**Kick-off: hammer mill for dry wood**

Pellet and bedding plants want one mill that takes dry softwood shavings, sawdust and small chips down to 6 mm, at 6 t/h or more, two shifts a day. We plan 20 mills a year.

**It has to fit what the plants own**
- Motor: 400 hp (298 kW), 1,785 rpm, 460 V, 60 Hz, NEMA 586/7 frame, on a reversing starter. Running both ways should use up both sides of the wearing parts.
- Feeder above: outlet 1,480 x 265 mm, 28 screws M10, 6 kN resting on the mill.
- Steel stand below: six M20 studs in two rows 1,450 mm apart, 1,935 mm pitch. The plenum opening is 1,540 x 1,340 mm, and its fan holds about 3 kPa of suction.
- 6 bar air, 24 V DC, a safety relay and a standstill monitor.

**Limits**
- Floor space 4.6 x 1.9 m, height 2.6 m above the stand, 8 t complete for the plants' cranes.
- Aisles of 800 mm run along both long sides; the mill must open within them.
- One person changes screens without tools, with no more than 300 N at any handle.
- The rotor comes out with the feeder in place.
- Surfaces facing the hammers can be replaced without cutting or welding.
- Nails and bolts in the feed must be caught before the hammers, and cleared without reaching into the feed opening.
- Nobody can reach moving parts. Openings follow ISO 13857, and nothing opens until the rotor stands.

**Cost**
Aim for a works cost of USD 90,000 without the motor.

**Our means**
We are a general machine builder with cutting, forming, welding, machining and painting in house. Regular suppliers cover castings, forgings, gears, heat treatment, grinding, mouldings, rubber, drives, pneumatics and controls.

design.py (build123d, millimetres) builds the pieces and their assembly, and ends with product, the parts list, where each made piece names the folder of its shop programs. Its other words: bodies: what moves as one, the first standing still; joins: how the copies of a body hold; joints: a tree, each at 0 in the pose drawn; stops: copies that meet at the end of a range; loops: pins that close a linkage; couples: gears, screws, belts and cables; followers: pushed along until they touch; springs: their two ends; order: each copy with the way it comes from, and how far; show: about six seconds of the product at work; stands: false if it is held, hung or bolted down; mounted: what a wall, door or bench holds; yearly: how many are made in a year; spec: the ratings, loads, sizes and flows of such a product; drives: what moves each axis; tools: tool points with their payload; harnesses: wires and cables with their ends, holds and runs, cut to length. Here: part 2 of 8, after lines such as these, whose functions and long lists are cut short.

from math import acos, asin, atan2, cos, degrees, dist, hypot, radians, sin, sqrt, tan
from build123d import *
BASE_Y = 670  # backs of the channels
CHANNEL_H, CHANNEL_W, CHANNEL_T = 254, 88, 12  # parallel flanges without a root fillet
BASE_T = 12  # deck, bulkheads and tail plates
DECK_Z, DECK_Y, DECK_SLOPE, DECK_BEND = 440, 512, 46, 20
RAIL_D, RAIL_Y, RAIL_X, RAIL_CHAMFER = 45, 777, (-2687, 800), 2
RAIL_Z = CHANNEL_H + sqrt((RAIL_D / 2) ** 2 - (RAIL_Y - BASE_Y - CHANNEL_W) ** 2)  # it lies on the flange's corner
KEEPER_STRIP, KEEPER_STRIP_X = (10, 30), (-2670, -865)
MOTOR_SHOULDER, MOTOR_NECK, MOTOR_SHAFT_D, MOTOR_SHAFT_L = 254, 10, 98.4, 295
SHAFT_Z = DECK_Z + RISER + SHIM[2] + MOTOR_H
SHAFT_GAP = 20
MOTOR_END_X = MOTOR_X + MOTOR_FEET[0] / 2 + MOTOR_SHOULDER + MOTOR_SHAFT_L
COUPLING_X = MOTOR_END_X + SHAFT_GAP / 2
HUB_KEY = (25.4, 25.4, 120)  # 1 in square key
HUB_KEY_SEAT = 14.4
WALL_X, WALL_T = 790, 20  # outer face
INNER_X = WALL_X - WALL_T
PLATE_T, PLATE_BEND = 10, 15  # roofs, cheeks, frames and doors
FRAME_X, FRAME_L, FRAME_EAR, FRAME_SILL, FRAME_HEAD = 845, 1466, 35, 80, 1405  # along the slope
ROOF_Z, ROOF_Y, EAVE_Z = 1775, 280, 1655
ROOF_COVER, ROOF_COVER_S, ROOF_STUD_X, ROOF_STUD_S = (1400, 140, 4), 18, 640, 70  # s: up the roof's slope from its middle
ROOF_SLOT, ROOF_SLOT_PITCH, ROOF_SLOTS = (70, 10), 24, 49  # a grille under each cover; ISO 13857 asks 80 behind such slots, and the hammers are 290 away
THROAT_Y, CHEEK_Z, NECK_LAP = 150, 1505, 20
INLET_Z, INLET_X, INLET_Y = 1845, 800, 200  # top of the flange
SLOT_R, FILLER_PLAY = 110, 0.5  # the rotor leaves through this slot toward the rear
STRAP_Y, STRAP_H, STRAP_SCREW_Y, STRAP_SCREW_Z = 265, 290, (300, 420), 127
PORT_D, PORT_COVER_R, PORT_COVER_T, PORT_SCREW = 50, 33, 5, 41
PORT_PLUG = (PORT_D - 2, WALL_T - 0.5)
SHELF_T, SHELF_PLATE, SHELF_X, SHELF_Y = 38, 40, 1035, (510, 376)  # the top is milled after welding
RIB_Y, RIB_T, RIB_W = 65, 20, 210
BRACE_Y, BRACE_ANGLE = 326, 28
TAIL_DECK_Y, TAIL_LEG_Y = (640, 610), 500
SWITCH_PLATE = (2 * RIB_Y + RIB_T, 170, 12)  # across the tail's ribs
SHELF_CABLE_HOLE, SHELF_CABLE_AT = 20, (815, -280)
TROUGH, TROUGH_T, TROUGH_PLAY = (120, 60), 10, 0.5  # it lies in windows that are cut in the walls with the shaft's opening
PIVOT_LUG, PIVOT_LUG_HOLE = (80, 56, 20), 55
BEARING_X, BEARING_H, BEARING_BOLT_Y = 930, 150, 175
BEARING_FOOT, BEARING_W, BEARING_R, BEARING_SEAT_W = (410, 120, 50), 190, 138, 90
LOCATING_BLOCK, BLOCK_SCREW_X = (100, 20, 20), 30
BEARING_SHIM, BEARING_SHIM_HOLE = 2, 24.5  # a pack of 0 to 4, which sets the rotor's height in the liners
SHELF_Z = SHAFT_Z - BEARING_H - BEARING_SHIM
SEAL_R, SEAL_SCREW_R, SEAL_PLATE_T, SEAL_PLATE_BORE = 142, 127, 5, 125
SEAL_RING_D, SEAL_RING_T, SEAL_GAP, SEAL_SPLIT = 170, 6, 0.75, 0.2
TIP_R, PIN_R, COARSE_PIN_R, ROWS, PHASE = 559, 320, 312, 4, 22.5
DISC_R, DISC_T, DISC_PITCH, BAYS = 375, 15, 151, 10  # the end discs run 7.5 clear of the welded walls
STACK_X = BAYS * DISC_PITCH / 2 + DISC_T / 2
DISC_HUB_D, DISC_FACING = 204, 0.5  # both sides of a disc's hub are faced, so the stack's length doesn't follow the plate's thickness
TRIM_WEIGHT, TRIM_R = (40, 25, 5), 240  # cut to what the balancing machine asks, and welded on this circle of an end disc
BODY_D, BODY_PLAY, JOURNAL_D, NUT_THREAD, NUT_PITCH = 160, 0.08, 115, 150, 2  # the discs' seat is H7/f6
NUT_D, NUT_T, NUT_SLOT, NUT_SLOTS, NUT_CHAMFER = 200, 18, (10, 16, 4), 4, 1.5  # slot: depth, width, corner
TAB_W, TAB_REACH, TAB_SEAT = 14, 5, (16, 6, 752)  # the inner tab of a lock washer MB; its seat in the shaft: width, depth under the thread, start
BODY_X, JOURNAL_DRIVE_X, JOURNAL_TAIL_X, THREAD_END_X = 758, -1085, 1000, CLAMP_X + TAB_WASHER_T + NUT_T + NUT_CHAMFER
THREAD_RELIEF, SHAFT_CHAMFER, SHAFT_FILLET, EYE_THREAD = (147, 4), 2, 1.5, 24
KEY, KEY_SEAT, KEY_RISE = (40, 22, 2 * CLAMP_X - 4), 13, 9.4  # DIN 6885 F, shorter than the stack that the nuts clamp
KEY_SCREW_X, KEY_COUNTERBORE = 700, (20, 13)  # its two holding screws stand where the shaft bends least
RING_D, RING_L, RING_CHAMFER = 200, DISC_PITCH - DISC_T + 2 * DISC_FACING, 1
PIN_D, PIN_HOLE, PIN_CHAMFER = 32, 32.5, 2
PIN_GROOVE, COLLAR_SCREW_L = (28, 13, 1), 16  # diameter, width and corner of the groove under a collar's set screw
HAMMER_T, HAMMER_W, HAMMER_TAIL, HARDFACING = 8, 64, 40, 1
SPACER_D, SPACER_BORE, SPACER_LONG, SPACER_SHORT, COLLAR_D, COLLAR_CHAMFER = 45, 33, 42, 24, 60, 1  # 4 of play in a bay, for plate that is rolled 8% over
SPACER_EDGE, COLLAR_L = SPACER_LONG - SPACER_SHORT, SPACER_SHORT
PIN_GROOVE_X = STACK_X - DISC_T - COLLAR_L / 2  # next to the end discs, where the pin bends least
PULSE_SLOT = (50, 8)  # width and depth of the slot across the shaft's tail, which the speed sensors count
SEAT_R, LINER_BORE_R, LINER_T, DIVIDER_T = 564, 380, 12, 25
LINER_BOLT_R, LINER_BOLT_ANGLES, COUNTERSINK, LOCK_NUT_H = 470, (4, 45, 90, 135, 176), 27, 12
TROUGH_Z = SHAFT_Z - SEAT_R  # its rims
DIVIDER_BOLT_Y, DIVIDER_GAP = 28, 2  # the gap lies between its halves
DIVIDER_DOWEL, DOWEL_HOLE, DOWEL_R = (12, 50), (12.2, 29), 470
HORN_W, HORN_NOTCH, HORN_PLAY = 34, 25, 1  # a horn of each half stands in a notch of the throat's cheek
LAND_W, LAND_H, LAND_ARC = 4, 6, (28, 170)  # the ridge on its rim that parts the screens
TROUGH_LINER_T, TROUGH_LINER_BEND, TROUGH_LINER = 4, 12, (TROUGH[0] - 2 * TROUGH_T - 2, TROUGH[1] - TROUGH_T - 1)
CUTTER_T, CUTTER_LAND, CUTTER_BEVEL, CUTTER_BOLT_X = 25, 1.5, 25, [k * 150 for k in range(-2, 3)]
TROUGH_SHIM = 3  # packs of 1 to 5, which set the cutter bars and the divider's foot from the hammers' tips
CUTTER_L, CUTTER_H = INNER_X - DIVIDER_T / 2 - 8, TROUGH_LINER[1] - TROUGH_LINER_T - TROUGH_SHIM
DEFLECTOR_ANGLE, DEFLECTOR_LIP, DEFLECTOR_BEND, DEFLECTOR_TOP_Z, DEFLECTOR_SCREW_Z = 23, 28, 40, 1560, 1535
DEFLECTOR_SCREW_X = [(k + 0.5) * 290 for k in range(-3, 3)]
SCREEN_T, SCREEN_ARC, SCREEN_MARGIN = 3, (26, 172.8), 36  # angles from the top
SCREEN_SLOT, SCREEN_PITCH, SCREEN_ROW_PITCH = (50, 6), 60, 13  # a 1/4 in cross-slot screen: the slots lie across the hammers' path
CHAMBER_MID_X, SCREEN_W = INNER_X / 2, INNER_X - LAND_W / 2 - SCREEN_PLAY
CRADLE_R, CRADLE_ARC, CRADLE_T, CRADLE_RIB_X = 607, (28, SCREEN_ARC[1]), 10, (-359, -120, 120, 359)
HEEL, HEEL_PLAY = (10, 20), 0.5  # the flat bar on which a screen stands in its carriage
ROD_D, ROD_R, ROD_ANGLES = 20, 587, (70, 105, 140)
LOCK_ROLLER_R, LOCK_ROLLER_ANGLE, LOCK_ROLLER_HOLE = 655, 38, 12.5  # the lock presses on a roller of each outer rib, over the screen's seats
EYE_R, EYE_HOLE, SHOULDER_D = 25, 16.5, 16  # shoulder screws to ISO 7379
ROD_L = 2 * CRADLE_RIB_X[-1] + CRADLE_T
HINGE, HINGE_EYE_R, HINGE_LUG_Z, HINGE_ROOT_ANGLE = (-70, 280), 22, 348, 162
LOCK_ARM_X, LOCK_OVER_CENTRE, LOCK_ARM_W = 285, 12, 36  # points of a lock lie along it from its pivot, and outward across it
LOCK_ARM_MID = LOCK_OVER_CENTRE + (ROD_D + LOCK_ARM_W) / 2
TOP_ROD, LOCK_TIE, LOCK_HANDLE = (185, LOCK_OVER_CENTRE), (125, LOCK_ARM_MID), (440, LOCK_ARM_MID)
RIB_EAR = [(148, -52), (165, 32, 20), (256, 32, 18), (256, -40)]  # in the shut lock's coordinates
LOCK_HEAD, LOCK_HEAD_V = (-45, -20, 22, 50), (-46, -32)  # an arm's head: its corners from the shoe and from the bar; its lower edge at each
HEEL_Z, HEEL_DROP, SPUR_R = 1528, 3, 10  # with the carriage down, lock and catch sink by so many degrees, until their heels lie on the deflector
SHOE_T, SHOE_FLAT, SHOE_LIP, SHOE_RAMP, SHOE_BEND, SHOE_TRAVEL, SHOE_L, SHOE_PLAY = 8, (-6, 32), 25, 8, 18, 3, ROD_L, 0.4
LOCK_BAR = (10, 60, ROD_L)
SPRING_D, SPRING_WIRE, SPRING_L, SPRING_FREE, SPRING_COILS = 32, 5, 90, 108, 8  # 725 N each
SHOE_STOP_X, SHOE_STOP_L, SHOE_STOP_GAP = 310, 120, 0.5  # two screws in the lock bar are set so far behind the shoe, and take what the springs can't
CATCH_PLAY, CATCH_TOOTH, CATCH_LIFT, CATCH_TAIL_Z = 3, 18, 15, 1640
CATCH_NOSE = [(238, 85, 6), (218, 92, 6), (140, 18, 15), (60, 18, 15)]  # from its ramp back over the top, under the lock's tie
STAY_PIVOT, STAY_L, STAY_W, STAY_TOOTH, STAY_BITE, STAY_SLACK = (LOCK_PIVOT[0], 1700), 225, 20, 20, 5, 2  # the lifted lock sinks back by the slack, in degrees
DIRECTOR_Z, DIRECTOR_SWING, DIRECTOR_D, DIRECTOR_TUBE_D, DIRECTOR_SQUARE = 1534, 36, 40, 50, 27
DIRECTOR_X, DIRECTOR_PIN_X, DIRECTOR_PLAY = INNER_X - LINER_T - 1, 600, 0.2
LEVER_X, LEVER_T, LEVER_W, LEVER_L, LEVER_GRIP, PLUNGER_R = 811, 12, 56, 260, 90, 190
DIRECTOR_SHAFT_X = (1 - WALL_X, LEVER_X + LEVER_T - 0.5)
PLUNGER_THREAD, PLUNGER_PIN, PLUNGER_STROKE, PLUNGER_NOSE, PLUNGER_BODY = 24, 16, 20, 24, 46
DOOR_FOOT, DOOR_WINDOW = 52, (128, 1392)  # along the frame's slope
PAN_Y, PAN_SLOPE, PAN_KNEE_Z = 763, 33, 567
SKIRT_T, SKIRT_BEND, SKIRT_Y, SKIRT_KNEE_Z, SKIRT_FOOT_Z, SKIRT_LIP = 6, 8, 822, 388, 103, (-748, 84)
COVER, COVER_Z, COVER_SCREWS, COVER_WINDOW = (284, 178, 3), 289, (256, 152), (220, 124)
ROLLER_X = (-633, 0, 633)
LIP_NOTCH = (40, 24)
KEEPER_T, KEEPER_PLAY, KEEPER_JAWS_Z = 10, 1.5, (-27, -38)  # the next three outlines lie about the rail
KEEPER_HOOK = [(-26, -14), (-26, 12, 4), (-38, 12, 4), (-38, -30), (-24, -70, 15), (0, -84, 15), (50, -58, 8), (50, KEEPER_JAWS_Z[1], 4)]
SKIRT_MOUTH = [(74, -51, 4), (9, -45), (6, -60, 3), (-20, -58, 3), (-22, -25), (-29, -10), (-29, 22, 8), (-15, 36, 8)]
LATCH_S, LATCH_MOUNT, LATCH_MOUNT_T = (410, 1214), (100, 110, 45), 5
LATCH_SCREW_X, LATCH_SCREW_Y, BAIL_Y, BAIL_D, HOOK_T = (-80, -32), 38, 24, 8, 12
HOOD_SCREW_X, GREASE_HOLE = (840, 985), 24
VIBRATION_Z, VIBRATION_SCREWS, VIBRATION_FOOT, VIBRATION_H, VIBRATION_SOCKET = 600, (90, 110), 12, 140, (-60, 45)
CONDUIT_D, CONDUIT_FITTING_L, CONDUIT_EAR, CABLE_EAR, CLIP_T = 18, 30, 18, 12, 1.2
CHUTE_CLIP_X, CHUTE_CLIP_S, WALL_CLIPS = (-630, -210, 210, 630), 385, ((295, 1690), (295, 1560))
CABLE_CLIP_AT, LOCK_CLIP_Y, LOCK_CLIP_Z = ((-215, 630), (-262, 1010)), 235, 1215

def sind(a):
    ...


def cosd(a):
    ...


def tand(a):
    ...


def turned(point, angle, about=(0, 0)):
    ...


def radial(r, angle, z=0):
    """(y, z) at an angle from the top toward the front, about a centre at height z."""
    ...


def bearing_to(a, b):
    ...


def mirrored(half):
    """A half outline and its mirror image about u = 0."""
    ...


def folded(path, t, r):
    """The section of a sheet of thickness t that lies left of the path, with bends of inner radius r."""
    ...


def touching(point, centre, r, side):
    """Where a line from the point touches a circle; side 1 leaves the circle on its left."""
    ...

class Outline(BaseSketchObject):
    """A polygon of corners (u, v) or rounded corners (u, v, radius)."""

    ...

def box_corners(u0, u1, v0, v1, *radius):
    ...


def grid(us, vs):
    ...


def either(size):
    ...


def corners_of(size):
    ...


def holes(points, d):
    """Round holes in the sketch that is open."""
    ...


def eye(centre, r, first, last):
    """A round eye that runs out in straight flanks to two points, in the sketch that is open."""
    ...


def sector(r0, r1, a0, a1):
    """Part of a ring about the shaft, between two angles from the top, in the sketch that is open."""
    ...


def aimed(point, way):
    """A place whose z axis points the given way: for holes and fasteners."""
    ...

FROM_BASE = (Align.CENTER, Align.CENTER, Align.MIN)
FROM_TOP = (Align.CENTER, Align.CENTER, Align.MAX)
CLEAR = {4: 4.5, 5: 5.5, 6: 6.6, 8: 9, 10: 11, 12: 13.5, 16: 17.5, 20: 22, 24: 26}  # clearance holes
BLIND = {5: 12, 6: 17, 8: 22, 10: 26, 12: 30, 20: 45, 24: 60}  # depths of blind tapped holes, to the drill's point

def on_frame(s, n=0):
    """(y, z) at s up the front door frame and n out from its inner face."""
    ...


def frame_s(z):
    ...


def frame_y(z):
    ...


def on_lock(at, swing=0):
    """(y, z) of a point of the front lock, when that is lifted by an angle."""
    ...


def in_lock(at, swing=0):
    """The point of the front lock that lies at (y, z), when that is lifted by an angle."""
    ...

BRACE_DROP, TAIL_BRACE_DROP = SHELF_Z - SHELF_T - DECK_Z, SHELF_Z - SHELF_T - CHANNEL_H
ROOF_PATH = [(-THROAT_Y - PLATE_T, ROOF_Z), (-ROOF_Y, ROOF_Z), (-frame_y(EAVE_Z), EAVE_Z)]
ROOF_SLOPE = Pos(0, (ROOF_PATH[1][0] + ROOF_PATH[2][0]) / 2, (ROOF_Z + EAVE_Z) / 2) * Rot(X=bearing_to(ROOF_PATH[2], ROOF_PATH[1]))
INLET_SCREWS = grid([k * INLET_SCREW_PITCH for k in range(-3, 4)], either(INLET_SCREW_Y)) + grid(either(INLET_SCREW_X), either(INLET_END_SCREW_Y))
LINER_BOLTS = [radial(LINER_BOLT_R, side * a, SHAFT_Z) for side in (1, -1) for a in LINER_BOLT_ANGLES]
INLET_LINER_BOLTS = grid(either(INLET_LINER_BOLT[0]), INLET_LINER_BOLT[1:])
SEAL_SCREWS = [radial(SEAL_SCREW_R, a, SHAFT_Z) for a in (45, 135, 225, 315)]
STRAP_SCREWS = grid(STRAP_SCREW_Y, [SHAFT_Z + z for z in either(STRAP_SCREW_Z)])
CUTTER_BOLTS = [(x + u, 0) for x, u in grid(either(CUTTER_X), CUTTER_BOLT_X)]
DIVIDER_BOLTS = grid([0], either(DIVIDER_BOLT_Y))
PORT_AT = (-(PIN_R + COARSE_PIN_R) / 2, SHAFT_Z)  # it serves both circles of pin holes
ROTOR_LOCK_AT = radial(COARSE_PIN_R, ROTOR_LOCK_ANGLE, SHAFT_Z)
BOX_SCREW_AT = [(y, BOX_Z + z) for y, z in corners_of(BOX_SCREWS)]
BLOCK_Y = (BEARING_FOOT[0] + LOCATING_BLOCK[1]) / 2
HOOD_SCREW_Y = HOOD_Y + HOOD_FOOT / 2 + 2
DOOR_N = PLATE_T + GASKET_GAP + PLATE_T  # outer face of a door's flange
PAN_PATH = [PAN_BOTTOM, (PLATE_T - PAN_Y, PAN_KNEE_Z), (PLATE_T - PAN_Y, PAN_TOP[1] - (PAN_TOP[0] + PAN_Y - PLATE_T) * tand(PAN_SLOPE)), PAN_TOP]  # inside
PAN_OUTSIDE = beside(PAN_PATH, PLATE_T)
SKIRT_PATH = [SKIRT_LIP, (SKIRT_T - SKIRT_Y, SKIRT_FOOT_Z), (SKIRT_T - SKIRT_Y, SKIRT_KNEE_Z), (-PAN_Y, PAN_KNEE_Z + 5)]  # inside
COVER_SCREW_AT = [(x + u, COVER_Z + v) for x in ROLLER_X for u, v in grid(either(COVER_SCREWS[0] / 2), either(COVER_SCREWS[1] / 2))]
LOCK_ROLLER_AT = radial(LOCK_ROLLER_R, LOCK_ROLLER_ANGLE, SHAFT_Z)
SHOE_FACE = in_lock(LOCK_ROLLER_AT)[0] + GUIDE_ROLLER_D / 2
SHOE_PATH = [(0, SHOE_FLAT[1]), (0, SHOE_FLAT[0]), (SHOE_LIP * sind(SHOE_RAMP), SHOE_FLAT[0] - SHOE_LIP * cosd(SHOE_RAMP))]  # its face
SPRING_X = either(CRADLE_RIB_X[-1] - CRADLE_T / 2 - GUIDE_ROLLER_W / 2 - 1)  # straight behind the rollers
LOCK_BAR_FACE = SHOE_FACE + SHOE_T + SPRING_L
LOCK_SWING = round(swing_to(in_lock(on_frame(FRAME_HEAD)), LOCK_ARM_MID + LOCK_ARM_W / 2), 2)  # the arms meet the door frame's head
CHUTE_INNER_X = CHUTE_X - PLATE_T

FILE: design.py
# ==== Housing ====
def end_wall_sketch():
    with BuildSketch() as wall:
        Outline(mirrored([(BASE_Y, 0), (BASE_Y, CHANNEL_H), (frame_y(EAVE_Z), EAVE_Z), (ROOF_Y, ROOF_Z, PLATE_BEND + PLATE_T)]))
        Outline(box_corners(0, BASE_Y, SHAFT_Z - SLOT_R, SHAFT_Z + SLOT_R), mode=Mode.SUBTRACT)
        holes([(0, SHAFT_Z)], 2 * SLOT_R)
        Outline(box_corners(*either((TROUGH[0] + TROUGH_PLAY) / 2), TROUGH_Z - TROUGH[1], TROUGH_Z + TROUGH_PLAY), mode=Mode.SUBTRACT)  # for the trough
        holes([PORT_AT], PORT_D)
        holes([(0, DIRECTOR_Z)], DIRECTOR_D + 0.5)
        holes(LINER_BOLTS + INLET_LINER_BOLTS, CLEAR[12])
        holes(STRAP_SCREWS, 12)  # M12
        holes([*SEAL_SCREWS, (PORT_AT[0], SHAFT_Z + PORT_SCREW)], 10)  # M10
    return wall.sketch


def make_drive_wall():
    with BuildPart() as wall:
        with BuildSketch():
            add(end_wall_sketch())
            holes([(0, DIRECTOR_Z + PORT_SCREW)], 10)  # M10
        extrude(amount=WALL_T)
    return wall.part


def make_tail_wall():
    with BuildPart() as wall:
        with BuildSketch():
            add(end_wall_sketch())
            holes([radial(PLUNGER_R, a, DIRECTOR_Z) for a in either(DIRECTOR_SWING)], PLUNGER_PIN + 0.5)
            holes([ROTOR_LOCK_AT], PLUNGER_THREAD)  # M24 x 2
        extrude(amount=WALL_T)
        with Locations(*[(y, z, WALL_T) for y, z in BOX_SCREW_AT]):
            Hole(6 / 2, BLIND[6])  # M6
        with Locations(*[(y + CONDUIT_EAR, z, WALL_T) for y, z in WALL_CLIPS], *[(y + CABLE_EAR, z, WALL_T) for y, z in CABLE_CLIP_AT],
                       *[(y, LOCK_CLIP_Z + CABLE_EAR, WALL_T) for y in either(LOCK_CLIP_Y)]):
            Hole(5 / 2, BLIND[5])  # M5
    return wall.part


def make_slot_filler():
    low, high = SHAFT_Z - SLOT_R + FILLER_PLAY, SHAFT_Z + SLOT_R - FILLER_PLAY
    with BuildPart() as filler:
        with BuildSketch():
            Outline([(SLOT_R / 2, low), (frame_y(low), low), (frame_y(high), high), (SLOT_R / 2, high)])
            holes([(0, SHAFT_Z)], 2 * SLOT_R)
            holes(LINER_BOLTS, CLEAR[12])
            holes(SEAL_SCREWS, 10)  # M10
        extrude(amount=WALL_T)
    return filler.part


def make_filler_strap():
    low, high = SHAFT_Z - STRAP_H / 2, SHAFT_Z + STRAP_H / 2
    with BuildPart() as strap:
        with BuildSketch():
            Outline(box_corners(STRAP_Y, STRAP_SCREW_Y[1] + 22, low, high, 8))
            holes(STRAP_SCREWS, CLEAR[12])
        extrude(amount=PLATE_T)
    return strap.part


def door_frame_sketch():
    """Across the mill and up the slope."""
    with BuildSketch() as frame:
        Outline(mirrored([(WALL_X, 0), (WALL_X, FRAME_EAR), (FRAME_X, FRAME_EAR), (FRAME_X, FRAME_L)]))
        Outline(box_corners(-INNER_X, INNER_X, FRAME_SILL, FRAME_HEAD), mode=Mode.SUBTRACT)
    return frame.sketch


JAMB_S = [frame_s(SHAFT_Z + z) for z in either(SLOT_R)]


def make_front_frame():
    with BuildPart() as frame:
        extrude(door_frame_sketch(), amount=PLATE_T)
    return frame.part


def make_rear_frame_sill():
    with BuildPart() as frame:
        with BuildSketch():
            add(door_frame_sketch())
            Outline(box_corners(-FRAME_X, FRAME_X, 0, JAMB_S[0] - FILLER_PLAY), mode=Mode.INTERSECT)
        extrude(amount=PLATE_T)
    return frame.part


def make_rear_frame_head():
    with BuildPart() as frame:
        with BuildSketch():
            add(door_frame_sketch())
            Outline(box_corners(-FRAME_X, FRAME_X, JAMB_S[1] + FILLER_PLAY, FRAME_L), mode=Mode.INTERSECT)
        extrude(amount=PLATE_T)
    return frame.part


def make_filler_jamb():
    with BuildPart() as jamb:
        Box(FRAME_X - INNER_X, JAMB_S[1] - JAMB_S[0], PLATE_T, align=FROM_BASE)
    return jamb.part


def make_roof():
    with BuildPart() as roof:
        with BuildSketch(Plane.YZ):
            Outline(folded(ROOF_PATH, PLATE_T, PLATE_BEND))
        extrude(amount=INNER_X, both=True)
        with BuildSketch(ROOF_SLOPE):
            with GridLocations(ROOF_SLOT_PITCH, 0, ROOF_SLOTS, 1):
                SlotOverall(*ROOF_SLOT, rotation=90)
            with Locations(*grid(either(ROOF_STUD_X), [ROOF_STUD_S])):
                Circle(10 / 2)  # M10
        extrude(amount=-PLATE_T, mode=Mode.SUBTRACT)
    return roof.part


def make_roof_cover():
    with BuildPart() as cover:
        with BuildSketch():
            with Locations((0, ROOF_COVER_S)):
                RectangleRounded(*ROOF_COVER[:2], 10)
            holes(grid(either(ROOF_STUD_X), [ROOF_STUD_S]), CLEAR[10])
        extrude(amount=ROOF_COVER[2])
    return cover.part


def make_throat_cheek():
    with BuildPart() as cheek:
        with BuildSketch():
            Outline(box_corners(-INNER_X, INNER_X, CHEEK_Z, INLET_Z - PLATE_T))
            Outline(box_corners(*either((DIVIDER_T + HORN_PLAY) / 2), CHEEK_Z, CHEEK_Z + HORN_NOTCH), mode=Mode.SUBTRACT)  # for the divider
            holes(grid(DEFLECTOR_SCREW_X, [DEFLECTOR_SCREW_Z]), 12)  # M12
        extrude(amount=PLATE_T)
    return cheek.part


def make_neck_end():
    with BuildPart() as end:
        with BuildSketch():
            Outline(box_corners(-THROAT_Y, THROAT_Y, ROOF_Z - NECK_LAP, INLET_Z - PLATE_T))
        extrude(amount=PLATE_T)
    return end.part


def make_inlet_flange():
    """Its ends reach in under the end plates of the chute."""
    with BuildPart() as flange:
        with BuildSketch():
            RectangleRounded(2 * INLET_X, 2 * INLET_Y, 5)
            RectangleRounded(2 * CHUTE_INNER_X, 2 * THROAT_Y, 5, mode=Mode.SUBTRACT)
            RectangleRounded(2 * (INNER_X - PLATE_T), DIRECTOR_TUBE_D + 10, 3, mode=Mode.SUBTRACT)  # the director drops in here
            holes(INLET_SCREWS, 10)  # M10
        extrude(amount=PLATE_T)
    return flange.part


def make_bearing_shelf():
    """The tail's; its top takes a split bearing housing of size 526."""
    with BuildPart() as shelf:
        with BuildSketch():
            Outline([(WALL_X, -SHELF_Y[0]), (SHELF_X, -SHELF_Y[1]), (SHELF_X, SHELF_Y[1]), (WALL_X, SHELF_Y[0])])
            holes(grid([BEARING_X], either(BEARING_BOLT_Y)), CLEAR[24])
            holes([SHELF_CABLE_AT], SHELF_CABLE_HOLE)
        extrude(amount=-SHELF_T)
        with Locations(*grid(HOOD_SCREW_X, either(HOOD_SCREW_Y))):
            Hole(8 / 2, BLIND[8])  # M8
        with Locations(*grid([BEARING_X + x for x in either(BLOCK_SCREW_X)], either(BLOCK_Y))):
            Hole(10 / 2, BLIND[10])  # M10 for the locating blocks
    return shelf.part


def shelf_rib(foot_z):
    with BuildPart() as rib:
        Box(RIB_W, RIB_T, SHELF_Z - SHELF_T - foot_z, align=FROM_TOP)
    return rib.part


def make_drive_rib():
    return shelf_rib(DECK_Z)


def make_tail_rib():
    return shelf_rib(CHANNEL_H)


def shelf_brace(drop):
    """A flat bar with mitred ends."""
    level, spread = RIB_T / cosd(BRACE_ANGLE), drop * tand(BRACE_ANGLE)
    with BuildPart() as brace:
        with BuildSketch(Plane.YZ):
            Outline([(0, 0), (level, 0), (level - spread, -drop), (-spread, -drop)])
        extrude(amount=RIB_W / 2, both=True)
    return brace.part


def make_drive_brace():
    return shelf_brace(BRACE_DROP)


def make_tail_brace():
    return shelf_brace(TAIL_BRACE_DROP)


def make_tail_deck():
    """Level with the tops of the channels; the tail's ribs and braces stand on it."""
    with BuildPart() as deck:
        with BuildSketch():
            Outline([(WALL_X, -TAIL_DECK_Y[0]), (SHELF_X, -TAIL_DECK_Y[1], 10), (SHELF_X, TAIL_DECK_Y[1], 10), (WALL_X, TAIL_DECK_Y[0])])
        extrude(amount=-BASE_T)
    return deck.part


def make_tail_bulkhead():
    with BuildPart() as bulkhead:
        with BuildSketch():
            Outline(mirrored([(TAIL_LEG_Y, BASE_T), (TAIL_LEG_Y, CHANNEL_H / 2), (TAIL_DECK_Y[1] - 20, CHANNEL_H - BASE_T)]))
        extrude(amount=BASE_T)
    return bulkhead.part


def make_switch_plate():
    with BuildPart() as plate:
        with BuildSketch():
            Rectangle(*SWITCH_PLATE[:2])
            holes(corners_of(VIBRATION_SCREWS), 8)  # M8
        extrude(amount=SWITCH_PLATE[2])
    return plate.part


def make_locating_block():
    """One at each end of a bearing's foot keeps the rotor centred in the screens."""
    with BuildPart() as block:
        Box(*LOCATING_BLOCK, align=FROM_BASE)
        with Locations(*grid(either(BLOCK_SCREW_X), [0])):
            Hole(CLEAR[10] / 2)
    return block.part


def make_bearing_shim():
    with BuildPart() as shim:
        with BuildSketch():
            RectangleRounded(BEARING_FOOT[1], BEARING_FOOT[0] - 2, 12)
            holes(grid([0], either(BEARING_BOLT_Y)), BEARING_SHIM_HOLE)
        extrude(amount=BEARING_SHIM)
    return shim.part


def make_trough():
    half, deep = TROUGH[0] / 2, TROUGH[1]
    with BuildPart() as trough:
        with BuildSketch(Plane.YZ):
            Outline(mirrored([(half, -deep), (half, 0), (half - TROUGH_T, 0), (half - TROUGH_T, TROUGH_T - deep)]))
        extrude(amount=WALL_X, both=True)
        with Locations(*[(x, y, TROUGH_T - deep) for x, y in CUTTER_BOLTS + DIVIDER_BOLTS]):
            Hole(CLEAR[12] / 2, TROUGH_T)
    return trough.part


def make_trough_end():
    """It shuts the trough in the wall's window."""
    with BuildPart() as end:
        Box(WALL_T, TROUGH[0] - 2 * TROUGH_T, TROUGH[1] - TROUGH_T, align=FROM_TOP)
    return end.part


def divider_pad(width, height):
    with BuildPart() as pad:
        Box(DIVIDER_T, width, height, align=FROM_TOP)
        with Locations(*grid([0], either(DIVIDER_BOLT_Y))):
            Hole(CLEAR[12] / 2)
    return pad.part


def make_divider_seat():
    return divider_pad(TROUGH[0] - 2 * TROUGH_T, TROUGH[1] - TROUGH_T - TROUGH_SHIM)


def make_pivot_lug():
    length, height, thick = PIVOT_LUG
    tip = PIVOT_LUG_HOLE - length
    with BuildPart() as lug:
        with BuildSketch():
            Outline([(PIVOT_LUG_HOLE, -height / 2), (PIVOT_LUG_HOLE, height / 2), (tip, height / 2, 20), (tip, -height / 2, 20)])
            holes([(0, 0)], 12)  # M12
        extrude(amount=thick / 2, both=True)
    return lug.part


def make_hinge_lug():
    """It fits round the trough's corner, and puts the carriage's hinge under the foot of the screen."""
    side, bottom, inner = -TROUGH[0] / 2, TROUGH_Z - TROUGH[1], HINGE[0] + HINGE_EYE_R
    shoulder = (side - TROUGH_T, HINGE_LUG_Z)
    with BuildPart() as lug:
        with BuildSketch():
            Outline([(inner, HINGE[1]), (inner, bottom), (side, bottom), (side, HINGE_LUG_Z), shoulder, touching(shoulder, HINGE, HINGE_EYE_R, 1)])
            with Locations(HINGE):
                Circle(HINGE_EYE_R)
            holes([HINGE], 12)  # M12
        extrude(amount=PIVOT_LUG[2] / 2, both=True)
    return lug.part


def make_latch_mount():
    """A box of three flanges; the door frame closes its fourth side."""
    (length, width, height), corner = LATCH_MOUNT, 2 * LATCH_MOUNT_T + 0.5
    with BuildPart() as mount:
        with BuildSketch(Plane.YZ):
            Outline(folded(mirrored([(width / 2, -height), (width / 2, 0)]), LATCH_MOUNT_T, LATCH_MOUNT_T))
        extrude(amount=corner - length)
        with BuildSketch(Plane.XZ):
            Outline(folded([(0, 0), (-length, 0), (-length, -height)], LATCH_MOUNT_T, LATCH_MOUNT_T))
        extrude(amount=width / 2 - corner, both=True)
        with Locations(*grid(LATCH_SCREW_X, either(LATCH_SCREW_Y))):
            Hole(6 / 2, LATCH_MOUNT_T)  # M6
    return mount.part


def make_port_cover():
    with BuildPart() as cover:
        with BuildSketch():
            Circle(PORT_COVER_R)
            with Locations((0, PORT_SCREW)):
                Circle(14)
            lean = degrees(asin((PORT_COVER_R - 14) / PORT_SCREW))
            Outline(mirrored([turned((PORT_COVER_R, 0), lean), turned((14, PORT_SCREW), lean, (0, PORT_SCREW))]))
            holes([(0, PORT_SCREW)], CLEAR[10])
        extrude(amount=PORT_COVER_T)
    return cover.part


def make_port_plug():
    """On the back of a cover, it fills the pin port level with the wall."""
    with BuildPart() as plug:
        Cylinder(PORT_PLUG[0] / 2, PORT_PLUG[1], align=FROM_TOP)
    return plug.part


def seal_half(outside, bore, thick):
    """Every layer of a shaft seal is in halves, which come off with the bearing in place."""
    with BuildPart() as half:
        with BuildSketch():
            Circle(outside / 2)
            holes([(0, 0)], bore)
            with PolarLocations(SEAL_SCREW_R, 4, 45):
                Circle(CLEAR[10] / 2, mode=Mode.SUBTRACT)
            Outline(box_corners(SEAL_SPLIT / 2, outside, *either(outside)), mode=Mode.INTERSECT)
        extrude(amount=thick)
    return half.part


def make_seal_plate():
    return seal_half(2 * SEAL_R, SEAL_PLATE_BORE, SEAL_PLATE_T)


def make_seal_spacer():
    """It centres the ring, and takes the pull of the screws."""
    return seal_half(2 * SEAL_R, SEAL_RING_D, SEAL_RING_T)


def make_seal_ring():
    """It doesn't touch the journal; the mill's suction draws clean air in through the gap."""
    return seal_half(SEAL_RING_D, JOURNAL_D + 2 * SEAL_GAP, SEAL_RING_T)


# ==== Rotor: axis along z, keys toward +y ====
HUB_KEY_X = [COUPLING_X + x for x in either(SHAFT_GAP / 2 + HUB_KEY[2] / 2 + 4)]


def shaft_half(end):
    """(r, z) from the disc seat out to the end of a journal: relief, thread, shoulder and lead-in."""
    seat, thread, journal, (relief_d, relief_w) = (BODY_D - BODY_PLAY) / 2, NUT_THREAD / 2, JOURNAL_D / 2, THREAD_RELIEF
    return [(seat, BODY_X - 1), (seat - 1, BODY_X), (relief_d / 2, BODY_X), (relief_d / 2, BODY_X + relief_w), (thread, BODY_X + relief_w + NUT_CHAMFER), (thread, THREAD_END_X - NUT_CHAMFER),
            (thread - NUT_CHAMFER, THREAD_END_X), (journal, THREAD_END_X, SHAFT_FILLET), (journal, end - SHAFT_CHAMFER), (journal - SHAFT_CHAMFER, end)]


SHAFT_DRIVE_X = MOTOR_END_X + SHAFT_GAP
TAB_SEATS = [sorted((way * TAB_SEAT[2], way * (THREAD_END_X + TAB_SEAT[0]))) for way in (-1, 1)]
SHAFT_PROFILE = [(MOTOR_SHAFT_D / 2 - SHAFT_CHAMFER, SHAFT_DRIVE_X), (MOTOR_SHAFT_D / 2, SHAFT_DRIVE_X + SHAFT_CHAMFER), (MOTOR_SHAFT_D / 2, JOURNAL_DRIVE_X, 4),
                 *[(r, -z, *fillet_r) for r, z, *fillet_r in reversed(shaft_half(-JOURNAL_DRIVE_X))], *shaft_half(JOURNAL_TAIL_X)]


def key_screws(y):
    return [aimed((0, y, z), (0, 1, 0)) for z in either(KEY_SCREW_X)]


def make_rotor_shaft():
    """Seats for the coupling hub, two adapter sleeves H3126, two nuts M150 x 2 and the discs."""
    with BuildPart() as shaft:
        with BuildSketch(Plane.XZ):
            Outline([(0, SHAFT_DRIVE_X), *SHAFT_PROFILE, (0, JOURNAL_TAIL_X)])
        revolve(axis=Axis.Z)
        with BuildSketch():  # the keyseat runs through both threads
            Outline(box_corners(*either(KEY[0] / 2), BODY_D / 2 - KEY_SEAT, BODY_D / 2))
        extrude(amount=THREAD_END_X, both=True, mode=Mode.SUBTRACT)
        with Locations(*key_screws(BODY_D / 2 - KEY_SEAT)):
            Hole(12 / 2, BLIND[12])  # M12
        with BuildSketch(Plane.XZ.offset(HUB_KEY_SEAT - MOTOR_SHAFT_D / 2)):
            with Locations((0, HUB_KEY_X[1])):
                SlotOverall(HUB_KEY[2], HUB_KEY[0], rotation=90)
        extrude(amount=-HUB_KEY_SEAT, mode=Mode.SUBTRACT)
        with BuildSketch(Plane.XZ.offset(NUT_THREAD / 2 - TAB_SEAT[1])):  # seats for the lock washers' tabs, opposite the key
            for first, last in TAB_SEATS:
                with Locations((0, (first + last) / 2)):
                    SlotOverall(last - first, TAB_SEAT[0], rotation=90)
        extrude(amount=BODY_D / 2, mode=Mode.SUBTRACT)
        with Locations((0, 0, JOURNAL_TAIL_X)):
            Box(2 * JOURNAL_D, *PULSE_SLOT, align=FROM_TOP, mode=Mode.SUBTRACT)
        with Locations(aimed((0, 0, SHAFT_DRIVE_X), (0, 0, -1)), (0, 0, JOURNAL_TAIL_X - PULSE_SLOT[1])):
            Hole(EYE_THREAD / 2, BLIND[EYE_THREAD])  # M24 for an eyebolt: the discs are stacked with the shaft upright
    return shaft.part


def keyway():
    """In the bore of a disc or ring, in the sketch that is open."""
    Outline(box_corners(*either(KEY[0] / 2), 0, BODY_D / 2 + KEY_RISE))


def make_rotor_disc():
    with BuildPart() as disc:
        add(sleeve(2 * DISC_R, BODY_D, DISC_T))
        with BuildSketch():
            keyway()
            with PolarLocations(PIN_R, ROWS, 90):  # fine grinding
                Circle(PIN_HOLE / 2)
            with PolarLocations(COARSE_PIN_R, ROWS, 180 / ROWS):  # coarse grinding
                Circle(PIN_HOLE / 2)
        extrude(amount=DISC_T, mode=Mode.SUBTRACT)
        with Locations((0, 0, 0), (0, 0, DISC_T)):
            Cylinder(DISC_HUB_D / 2, 2 * DISC_FACING, mode=Mode.SUBTRACT)
    return disc.part


def make_trim_weight():
    """Drawn as it makes up for the keyways of a rotor without other error."""
    with BuildPart() as weight:
        Box(*TRIM_WEIGHT, align=FROM_TOP)
    return weight.part


def make_disc_ring():
    with BuildPart() as ring:
        add(sleeve(RING_D, BODY_D, RING_L, RING_CHAMFER))
        with BuildSketch():
            keyway()
        extrude(amount=RING_L, mode=Mode.SUBTRACT)
    return ring.part


def make_rotor_nut():
    """A tab of its lock washer is bent into one of its slots, which holds it whichever way the mill runs."""
    deep, wide, corner = NUT_SLOT
    with BuildPart() as nut:
        add(sleeve(NUT_D, NUT_THREAD, NUT_T))
        chamfer(nut.edges().filter_by(GeomType.CIRCLE).group_by(SortBy.RADIUS)[-1], NUT_CHAMFER)
        with BuildSketch():
            with PolarLocations(NUT_D / 2, NUT_SLOTS):  # for a hook spanner
                RectangleRounded(2 * deep, wide, corner)
        extrude(amount=NUT_T, mode=Mode.SUBTRACT)
    return nut.part


PIN_GROOVES = [[(PIN_D, z0), (PIN_GROOVE[0] / 2, z0, PIN_GROOVE[2]), (PIN_GROOVE[0] / 2, z1, PIN_GROOVE[2]), (PIN_D, z1)]
               for z0, z1 in ([z + w for w in either(PIN_GROOVE[1] / 2)] for z in either(PIN_GROOVE_X))]


def make_hammer_pin():
    """The set screws of its two collars stand in its grooves, and the collars lie against the end discs."""
    with BuildPart() as pin:
        Cylinder(PIN_D / 2, 2 * STACK_X)
        chamfer(pin.edges().filter_by(GeomType.CIRCLE), PIN_CHAMFER)
        with BuildSketch(Plane.XZ):
            for groove in PIN_GROOVES:
                Outline(groove)
        revolve(axis=Axis.Z, mode=Mode.SUBTRACT)
    return pin.part


def make_hammer():
    """It hangs on the origin. Laid back, with the play of eye and pin taken up, its hardfaced corner stays within the tip circle."""
    corner = TIP_R - PIN_R - (PIN_HOLE - PIN_D)
    reach = int(sqrt(corner ** 2 - (HAMMER_W / 2 + HARDFACING) ** 2) - HARDFACING)
    with BuildPart() as hammer:
        with BuildSketch():
            Outline([(HAMMER_W / 2, reach), (-HAMMER_W / 2, reach), (-HAMMER_W / 2, -HAMMER_TAIL, 20), (HAMMER_W / 2, -HAMMER_TAIL, 20)])
            holes([(0, 0)], PIN_HOLE)
        extrude(amount=HAMMER_T)
    return hammer.part


def sleeve(outside, bore, length, edge=0):
    with BuildPart() as tube:
        with BuildSketch():
            Circle(outside / 2)
            holes([(0, 0)], bore)
        extrude(amount=length)
        if edge:
            chamfer(tube.edges().filter_by(GeomType.CIRCLE), edge)
    return tube.part


def make_long_spacer():
    return sleeve(SPACER_D, SPACER_BORE, SPACER_LONG)


def make_short_spacer():
    return sleeve(SPACER_D, SPACER_BORE, SPACER_SHORT)


def make_edge_spacer():
    """It stands a hammer off from the divider, and makes up the bays next to the liners."""
    return sleeve(SPACER_D, SPACER_BORE, SPACER_EDGE)


def make_pin_collar():
    with BuildPart() as collar:
        add(sleeve(COLLAR_D, PIN_HOLE, COLLAR_L, COLLAR_CHAMFER))
        with Locations(aimed((0, 0, COLLAR_L / 2), (0, 1, 0))):
            Cylinder(10 / 2, COLLAR_D, align=FROM_BASE, mode=Mode.SUBTRACT)  # M10
    return collar.part


# ==== Chamber: sketched about the shaft ====
def make_liner():
    with BuildPart() as liner:
        with BuildSketch():
            sector(LINER_BORE_R, SEAT_R, 0.1, 179.9)
        extrude(amount=LINER_T)
        with Locations(*[(*radial(LINER_BOLT_R, a), LINER_T) for a in LINER_BOLT_ANGLES]):
            CounterSinkHole(CLEAR[12] / 2, COUNTERSINK / 2, counter_sink_angle=90)
    return liner.part


def make_inlet_liner():
    with BuildPart() as liner:
        with BuildSketch():
            Outline(box_corners(1 - THROAT_Y, THROAT_Y - 1, SEAT_R - 14, ROOF_Z - NECK_LAP - 2 - SHAFT_Z))
            holes([(0, 0)], 2 * SEAT_R + 2)
            holes([(0, DIRECTOR_Z - SHAFT_Z)], DIRECTOR_D + 2)
        extrude(amount=LINER_T)
        with Locations(*[(y, z - SHAFT_Z, LINER_T) for y, z in INLET_LINER_BOLTS]):
            CounterSinkHole(CLEAR[12] / 2, COUNTERSINK / 2, counter_sink_angle=90)
    return liner.part


DOWEL_SEATS = [aimed((-DIVIDER_GAP / 2, z, 0), (1, 0, 0)) for z in either(DOWEL_R)]


def divider_land(width):
    with BuildPart() as land:
        with BuildSketch():
            sector(SEAT_R - LAND_H, SEAT_R + LAND_H, *LAND_ARC)
        extrude(amount=width / 2, both=True)
    return land.part

def make_divider():
    """Half of the ring that parts the two chambers and seats their screens. Horns and dowels keep it upright even with its screws slack."""
    back = HORN_PLAY - THROAT_Y - PLATE_T
    with BuildPart() as divider:
        with BuildSketch():
            sector(LINER_BORE_R, SEAT_R, 0, 180)
            Outline(box_corners(-TROUGH_LINER[0] / 2, 0, -SEAT_R, 20 - SEAT_R))
            Outline(box_corners(back, back + HORN_W, DOWEL_R, CHEEK_Z + HORN_NOTCH - TROUGH_SHIM - SHAFT_Z, 3))
            Rectangle(DIVIDER_GAP, 3 * SEAT_R, mode=Mode.SUBTRACT)
        extrude(amount=DIVIDER_T / 2, both=True)
        add(divider_land(LAND_W))
        with Locations(aimed((*radial(SEAT_R, DEFLECTOR_ANGLE), 0), (*radial(1, DEFLECTOR_ANGLE), 0)), aimed((-DIVIDER_BOLT_Y, -SEAT_R, 0), (0, -1, 0))):
            Hole(12 / 2, BLIND[12])  # M12
        with Locations(*DOWEL_SEATS):
            Hole(DOWEL_HOLE[0] / 2, DOWEL_HOLE[1])
    return divider.part


def make_divider_shim():
    return divider_pad(TROUGH_LINER[0], TROUGH_SHIM)


def make_deflector():
    """Its lip lies on the rims of liners and divider, and the screens end against it."""
    seat = radial(SEAT_R, DEFLECTOR_ANGLE)
    y = -THROAT_Y - PLATE_T
    path = [turned((-DEFLECTOR_LIP, SEAT_R), DEFLECTOR_ANGLE), (y, seat[1] + (y - seat[0]) * tand(DEFLECTOR_ANGLE)), (y, DEFLECTOR_TOP_Z - SHAFT_Z)]
    with BuildPart() as deflector:
        with BuildSketch(Plane.YZ):
            Outline(folded(path, PLATE_T, DEFLECTOR_BEND))
        extrude(amount=INNER_X - 2, both=True)
        with Locations(aimed((0, *radial(SEAT_R + PLATE_T, DEFLECTOR_ANGLE)), (0, *radial(1, DEFLECTOR_ANGLE))),
                       *[aimed((x, y - PLATE_T, DEFLECTOR_SCREW_Z - SHAFT_Z), (0, -1, 0)) for x in DEFLECTOR_SCREW_X]):
            Hole(CLEAR[12] / 2, PLATE_T)
    return deflector.part


def make_trough_liner():
    """It takes the wear of the grit that gathers in the trough; the cutter bar clamps it down."""
    half, high = TROUGH_LINER[0] / 2, TROUGH_LINER[1]
    with BuildPart() as liner:
        with BuildSketch(Plane.YZ):
            Outline(folded(mirrored([(-half, high), (-half, 0)]), TROUGH_LINER_T, TROUGH_LINER_BEND))
        extrude(amount=CUTTER_L / 2, both=True)
        with Locations(*[(x, 0, TROUGH_LINER_T) for x in CUTTER_BOLT_X]):
            Hole(CLEAR[12] / 2, TROUGH_LINER_T)
    return liner.part


def make_cutter_shim():
    with BuildPart() as shim:
        with BuildSketch():
            Rectangle(CUTTER_L, CUTTER_T)
            holes(grid(CUTTER_BOLT_X, [0]), CLEAR[12])
        extrude(amount=TROUGH_SHIM)
    return shim.part


CUTTER_HOLLOW = mirrored([(0, CUTTER_H - (CUTTER_T / 2 - CUTTER_LAND) * tand(CUTTER_BEVEL)), (CUTTER_T / 2 - CUTTER_LAND, CUTTER_H)])[1:]


def make_cutter_bar():
    """Its top is bevelled to a hollow, which leaves a cutting edge for each way that the rotor runs."""
    with BuildPart() as bar:
        Box(CUTTER_L, CUTTER_T, CUTTER_H, align=FROM_BASE)
        with BuildSketch(Plane.YZ):
            Outline(CUTTER_HOLLOW)
        extrude(amount=CUTTER_L / 2, both=True, mode=Mode.SUBTRACT)
        with Locations(*[aimed((x, 0, 0), (0, 0, -1)) for x in CUTTER_BOLT_X]):
            Hole(12 / 2, BLIND[12])  # M12
    return bar.part


SCREEN_MID_R = SEAT_R + SCREEN_T / 2
SCREEN_L = radians(SCREEN_ARC[1] - SCREEN_ARC[0]) * SCREEN_MID_R
SCREEN_ROWS, SCREEN_COLUMNS = int((SCREEN_L - 2 * SCREEN_MARGIN) / SCREEN_ROW_PITCH) + 1, int((SCREEN_W - 2 * SCREEN_MARGIN) / SCREEN_PITCH)


def screen_slot(row, column):
    """Along the arc and across it, from the middle of the sheet."""
    return (row - (SCREEN_ROWS - 1) / 2) * SCREEN_ROW_PITCH, (column - (SCREEN_COLUMNS - 1) / 2 + row % 2 / 2 - 0.25) * SCREEN_PITCH


def make_screen():
    """Rolled sheet with staggered slots, 37% open, and plain margins."""
    spots = [(sum(SCREEN_ARC) / 2 + degrees(s / SCREEN_MID_R), z) for s, z in (screen_slot(*spot) for spot in grid(range(SCREEN_ROWS), range(SCREEN_COLUMNS)))]
    with BuildPart() as punch:
        with BuildSketch(Plane.XZ.offset(-SCREEN_MID_R)):
            SlotOverall(*SCREEN_SLOT, rotation=90)
        extrude(amount=SCREEN_T, both=True)
    with BuildPart() as screen:
        with BuildSketch():
            sector(SEAT_R, SEAT_R + SCREEN_T, *SCREEN_ARC)
        extrude(amount=SCREEN_W / 2, both=True)
        with Locations(*[Pos(0, 0, z) * Rot(Z=a) for a, z in spots]):
            add(punch.part, mode=Mode.SUBTRACT)
    return screen.part


def make_carriage_rib():
    hinge = (HINGE[0], HINGE[1] - SHAFT_Z)
    with BuildPart() as rib:
        with BuildSketch():
            sector(SEAT_R + SCREEN_T, CRADLE_R, *CRADLE_ARC)
            eye(hinge, EYE_R, radial(CRADLE_R, HINGE_ROOT_ANGLE), radial(CRADLE_R, CRADLE_ARC[1]))
            with Locations((0, -SHAFT_Z)):
                Outline([(*on_lock(corner), *corner[2:]) for corner in RIB_EAR])
                holes([on_lock(TOP_ROD)], ROD_D + 0.4)
                holes([LOCK_ROLLER_AT], LOCK_ROLLER_HOLE)
            holes([hinge], EYE_HOLE)
            holes([radial(ROD_R, a) for a in ROD_ANGLES], ROD_D + 0.4)
        extrude(amount=CRADLE_T / 2, both=True)
    return rib.part


def make_carriage_rod():
    with BuildPart() as rod:
        Cylinder(ROD_D / 2, ROD_L)
    return rod.part


def make_carriage_heel():
    with BuildPart() as heel:
        Box(*HEEL, SCREEN_W)
    return heel.part


def spur(y, z, swing):
    """A spur of the eye of a lock or catch, which meets the upright face at (y, z) after that swing, in the sketch that is open."""
    tip = in_lock((y - SPUR_R, z), swing)
    eye(tip, SPUR_R, *[turned((EYE_R - 2, 0), bearing_to((0, 0), tip) + a) for a in either(90)])


def heeled_eye():
    """Its heel keeps a lock or catch from falling among the hammers."""
    with BuildSketch() as boss:
        Circle(EYE_R)
        spur(-THROAT_Y - 2 * PLATE_T, HEEL_Z, -HEEL_DROP)
    return boss.sketch


def make_lock_arm():
    """It turns about the origin; its straight edge comes to rest on the carriage's top rod. The shoe slides in its first window, the bar is welded in the second."""
    rest, top = [LOCK_ARM_MID + v for v in either(LOCK_ARM_W / 2)]
    back, belly = (LOCK_TIE[0], top), (LOCK_TIE[0], rest)
    head = zip((SHOE_FACE, SHOE_FACE, LOCK_BAR_FACE, LOCK_BAR_FACE), LOCK_HEAD, (rest, *LOCK_HEAD_V, rest))
    lip_u, lip_v = SHOE_PATH[-1]
    with BuildPart() as arm:
        with BuildSketch():
            add(heeled_eye())
            Outline([touching(belly, (0, 0), EYE_R, -1), belly, *[(start + u, v, 10) for start, u, v in head], (LOCK_HANDLE[0], rest), (LOCK_HANDLE[0], top), back, touching(back, (0, 0), EYE_R, 1)])
            with Locations(LOCK_TIE, LOCK_HANDLE):
                Circle(LOCK_ARM_W / 2 + 3)
            holes([(0, 0)], EYE_HOLE)
            holes([LOCK_TIE, LOCK_HANDLE], ROD_D + 0.4)
            with Locations((SHOE_FACE, 0)):
                Outline(box_corners(-SHOE_TRAVEL - 2, lip_u + SHOE_T + 3, lip_v - SHOE_PLAY, SHOE_FLAT[1] + SHOE_PLAY), mode=Mode.SUBTRACT)
            with Locations((LOCK_BAR_FACE + LOCK_BAR[0] / 2, LOCK_OVER_CENTRE)):
                Rectangle(LOCK_BAR[0] + 0.4, LOCK_BAR[1] + 0.4, mode=Mode.SUBTRACT)
        extrude(amount=CRADLE_T / 2, both=True)
    return arm.part


def make_carriage_catch():
    """It falls behind the carriage's top rod, and holds the carriage until it is lifted by its nose; the rod's pull draws it shut."""
    tooth, rest = TOP_ROD[0] + ROD_D / 2 + CATCH_PLAY, TOP_ROD[1] + ROD_D / 2
    root = (TOP_ROD[0] - 2 * ROD_D, -ROD_D / 2)
    with BuildPart() as catch:
        with BuildSketch():
            add(heeled_eye())
            spur(-THROAT_Y - PLATE_T, CATCH_TAIL_Z, CATCH_LIFT)  # its tail ends the lift on the cheek
            Outline([touching(root, (0, 0), EYE_R, -1), (*root, 15), (TOP_ROD[0] - ROD_D / 2, rest, 5), (tooth, rest, 5), (tooth, rest - CATCH_TOOTH - 4, 2), (tooth + 8, rest - CATCH_TOOTH, 4), *CATCH_NOSE,
                     touching(CATCH_NOSE[-1][:2], (0, 0), EYE_R, 1)])
            holes([(0, 0)], EYE_HOLE)
        extrude(amount=CRADLE_T / 2, both=True)
    return catch.part


def make_lock_stay():
    """It rides on the lock's tie, and drops its tooth behind that once the lock is up; the tie's pull draws it shut."""
    tooth = round(dist(STAY_PIVOT, on_lock(LOCK_TIE, LOCK_SWING - STAY_SLACK)) + ROD_D / 2)
    under = STAY_BITE + ROD_D / 2
    sole, root, crest = under - STAY_TOOTH, (tooth - 2 * ROD_D, under), (tooth + STAY_W / 2, under + STAY_W)
    with BuildPart() as stay:
        with BuildSketch():
            Circle(EYE_R)
            Outline([touching(root, (0, 0), EYE_R, -1), (*root, 15), (tooth, under, 5), (tooth, sole, 2), (STAY_L, sole, 6), (STAY_L, under, 6), (*crest, 15), touching(crest, (0, 0), EYE_R, 1)])
            holes([(0, 0)], EYE_HOLE)
        extrude(amount=CRADLE_T / 2, both=True)
    return stay.part


def make_lock_bar():
    with BuildPart() as bar:
        with BuildSketch():
            Rectangle(LOCK_BAR[2], LOCK_BAR[1])
            holes(grid(SPRING_X, [0]), CLEAR[12])
            holes(grid(either(SHOE_STOP_X), [0]), 12)  # M12
        extrude(amount=LOCK_BAR[0])
    return bar.part


def make_lock_shoe():
    """Its lip leads it over the carriage's rollers."""
    with BuildPart() as shoe:
        with BuildSketch():
            Outline(folded(SHOE_PATH, SHOE_T, SHOE_BEND))
        extrude(amount=SHOE_L / 2, both=True)
        with Locations(*[aimed((SHOE_T, LOCK_OVER_CENTRE, z), (1, 0, 0)) for z in SPRING_X]):
            Hole(12 / 2, SHOE_T)  # M12
    return shoe.part


def make_lock_spring():
    return sleeve(SPRING_D, SPRING_D - 2 * SPRING_WIRE, SPRING_L)


def make_director_shaft():
    """Along x; the vane stands toward +z."""
    start, end = DIRECTOR_SHAFT_X
    with BuildPart() as shaft:
        with BuildSketch(Plane.YZ.offset(start)):
            Circle((DIRECTOR_D - DIRECTOR_PLAY) / 2)
        extrude(amount=LEVER_X - start)
        chamfer(shaft.edges().sort_by(Axis.X)[0], SHAFT_CHAMFER)
        with BuildSketch(Plane.YZ.offset(LEVER_X)):
            Rectangle(DIRECTOR_SQUARE, DIRECTOR_SQUARE)
        extrude(amount=end - LEVER_X)
        with Locations(aimed((end, 0, 0), (1, 0, 0))):
            Hole(12 / 2, BLIND[12])  # M12
        with Locations(*[aimed((x, 0, 0), (0, 1, 0)) for x in either(DIRECTOR_PIN_X)]):
            Cylinder(10 / 2, DIRECTOR_TUBE_D, mode=Mode.SUBTRACT)
    return shaft.part


def make_director_tube():
    with BuildPart() as tube:
        with BuildSketch(Plane.YZ):
            Circle(DIRECTOR_TUBE_D / 2)
            holes([(0, 0)], DIRECTOR_D)
        extrude(amount=DIRECTOR_X, both=True)
        with Locations(*[aimed((x, 0, 0), (0, 1, 0)) for x in either(DIRECTOR_PIN_X)]):
            Cylinder(10 / 2, 2 * DIRECTOR_TUBE_D, mode=Mode.SUBTRACT)
    return tube.part


def make_director_vane():
    """Its edge leans on one cheek of the throat or the other."""
    reach = int((THROAT_Y - PLATE_T / 2 * cosd(DIRECTOR_SWING)) / sind(DIRECTOR_SWING))
    with BuildPart() as vane:
        Box(2 * DIRECTOR_X, PLATE_T, reach - DIRECTOR_TUBE_D / 2, align=FROM_BASE)
    return vane.part


def make_director_lever():
    with BuildPart() as lever:
        with BuildSketch(Plane.XZ):
            Outline(folded([(LEVER_GRIP, LEVER_L), (0, LEVER_L), (0, -LEVER_W / 2)], LEVER_T, 2 * LEVER_T))
        extrude(amount=LEVER_W / 2, both=True)
        with BuildSketch(Plane.YZ):
            Rectangle(DIRECTOR_SQUARE + 0.2, DIRECTOR_SQUARE + 0.2)
            with Locations((0, PLUNGER_R)):
                Circle(PLUNGER_THREAD / 2)  # M24 x 2
        extrude(amount=LEVER_T, mode=Mode.SUBTRACT)
    return lever.part


# ==== Doors: the front one, shut ====
def at_height(a, b, z):
    return a[0] + (b[0] - a[0]) * (z - a[1]) / (b[1] - a[1]), z


def make_door_flange():
    with BuildPart() as flange:
        with BuildSketch():
            Outline(box_corners(-FRAME_X, FRAME_X, DOOR_FOOT, FRAME_L, 4))
            Outline(box_corners(2 + PLATE_T - WALL_X, WALL_X - PLATE_T - 2, *DOOR_WINDOW, 10), mode=Mode.SUBTRACT)
        extrude(amount=PLATE_T)
    return flange.part


def make_door_pan():
    with BuildPart() as pan:
        with BuildSketch(Plane.YZ):
            Outline(folded(PAN_PATH, PLATE_T, PLATE_BEND))
        extrude(amount=WALL_X, both=True)
    return pan.part


def make_door_side():
    with BuildPart() as side:
        with BuildSketch():
            Outline([PAN_PATH[0], (*PAN_PATH[1], PLATE_BEND), (*PAN_PATH[2], PLATE_BEND), PAN_PATH[3]])
        extrude(amount=PLATE_T)
    return side.part


def make_door_skirt():
    with BuildPart() as skirt:
        with BuildSketch(Plane.YZ):
            Outline(folded(SKIRT_PATH, SKIRT_T, SKIRT_BEND))
        extrude(amount=WALL_X, both=True)
        with BuildSketch(Plane.XZ.offset(SKIRT_Y)):
            with Locations(*grid(ROLLER_X, [COVER_Z])):
                RectangleRounded(*COVER_WINDOW, 12)
            with Locations(*COVER_SCREW_AT):
                Circle(8 / 2)  # M8
        extrude(amount=-SKIRT_T, mode=Mode.SUBTRACT)
        with Locations(*[Pos(x, *SKIRT_LIP) * Rot(X=bearing_to(SKIRT_PATH[1], SKIRT_LIP)) for x in ROLLER_X]):
            Box(LIP_NOTCH[0], 2 * LIP_NOTCH[1], 4 * SKIRT_T, mode=Mode.SUBTRACT)  # for the guide rollers' screws
    return skirt.part


def make_skirt_end():
    """Its mouth clears the rail, the keeper strip and the channel's flange, shut and tilted."""
    top = PAN_KNEE_Z - 12
    with BuildPart() as end:
        with BuildSketch():
            Outline([at_height(*SKIRT_PATH[2:], top), (*SKIRT_PATH[2], SKIRT_BEND), (*SKIRT_PATH[1], SKIRT_BEND), SKIRT_LIP,
                     *[(u - RAIL_Y, v + RAIL_Z, *r) for u, v, *r in SKIRT_MOUTH], on_frame(DOOR_FOOT, DOOR_N), on_frame(DOOR_WINDOW[0] - 10, DOOR_N),
                     PAN_OUTSIDE[0], at_height(*PAN_OUTSIDE[:2], top)])
        extrude(amount=PLATE_T)
    return end.part


def make_door_keeper():
    """Drawn about the rail with the door tilted: its slot runs along the keeper strip."""
    half, floor = KEEPER_STRIP[0] / 2 + KEEPER_PLAY, -RAIL_D / 2 - KEEPER_STRIP[1] - KEEPER_PLAY
    with BuildPart() as keeper:
        with BuildSketch():
            Outline([*KEEPER_HOOK, (half, KEEPER_JAWS_Z[1]), (half, floor), (-half, floor), (-half, KEEPER_JAWS_Z[0])])
        extrude(amount=KEEPER_T)
    return keeper.part
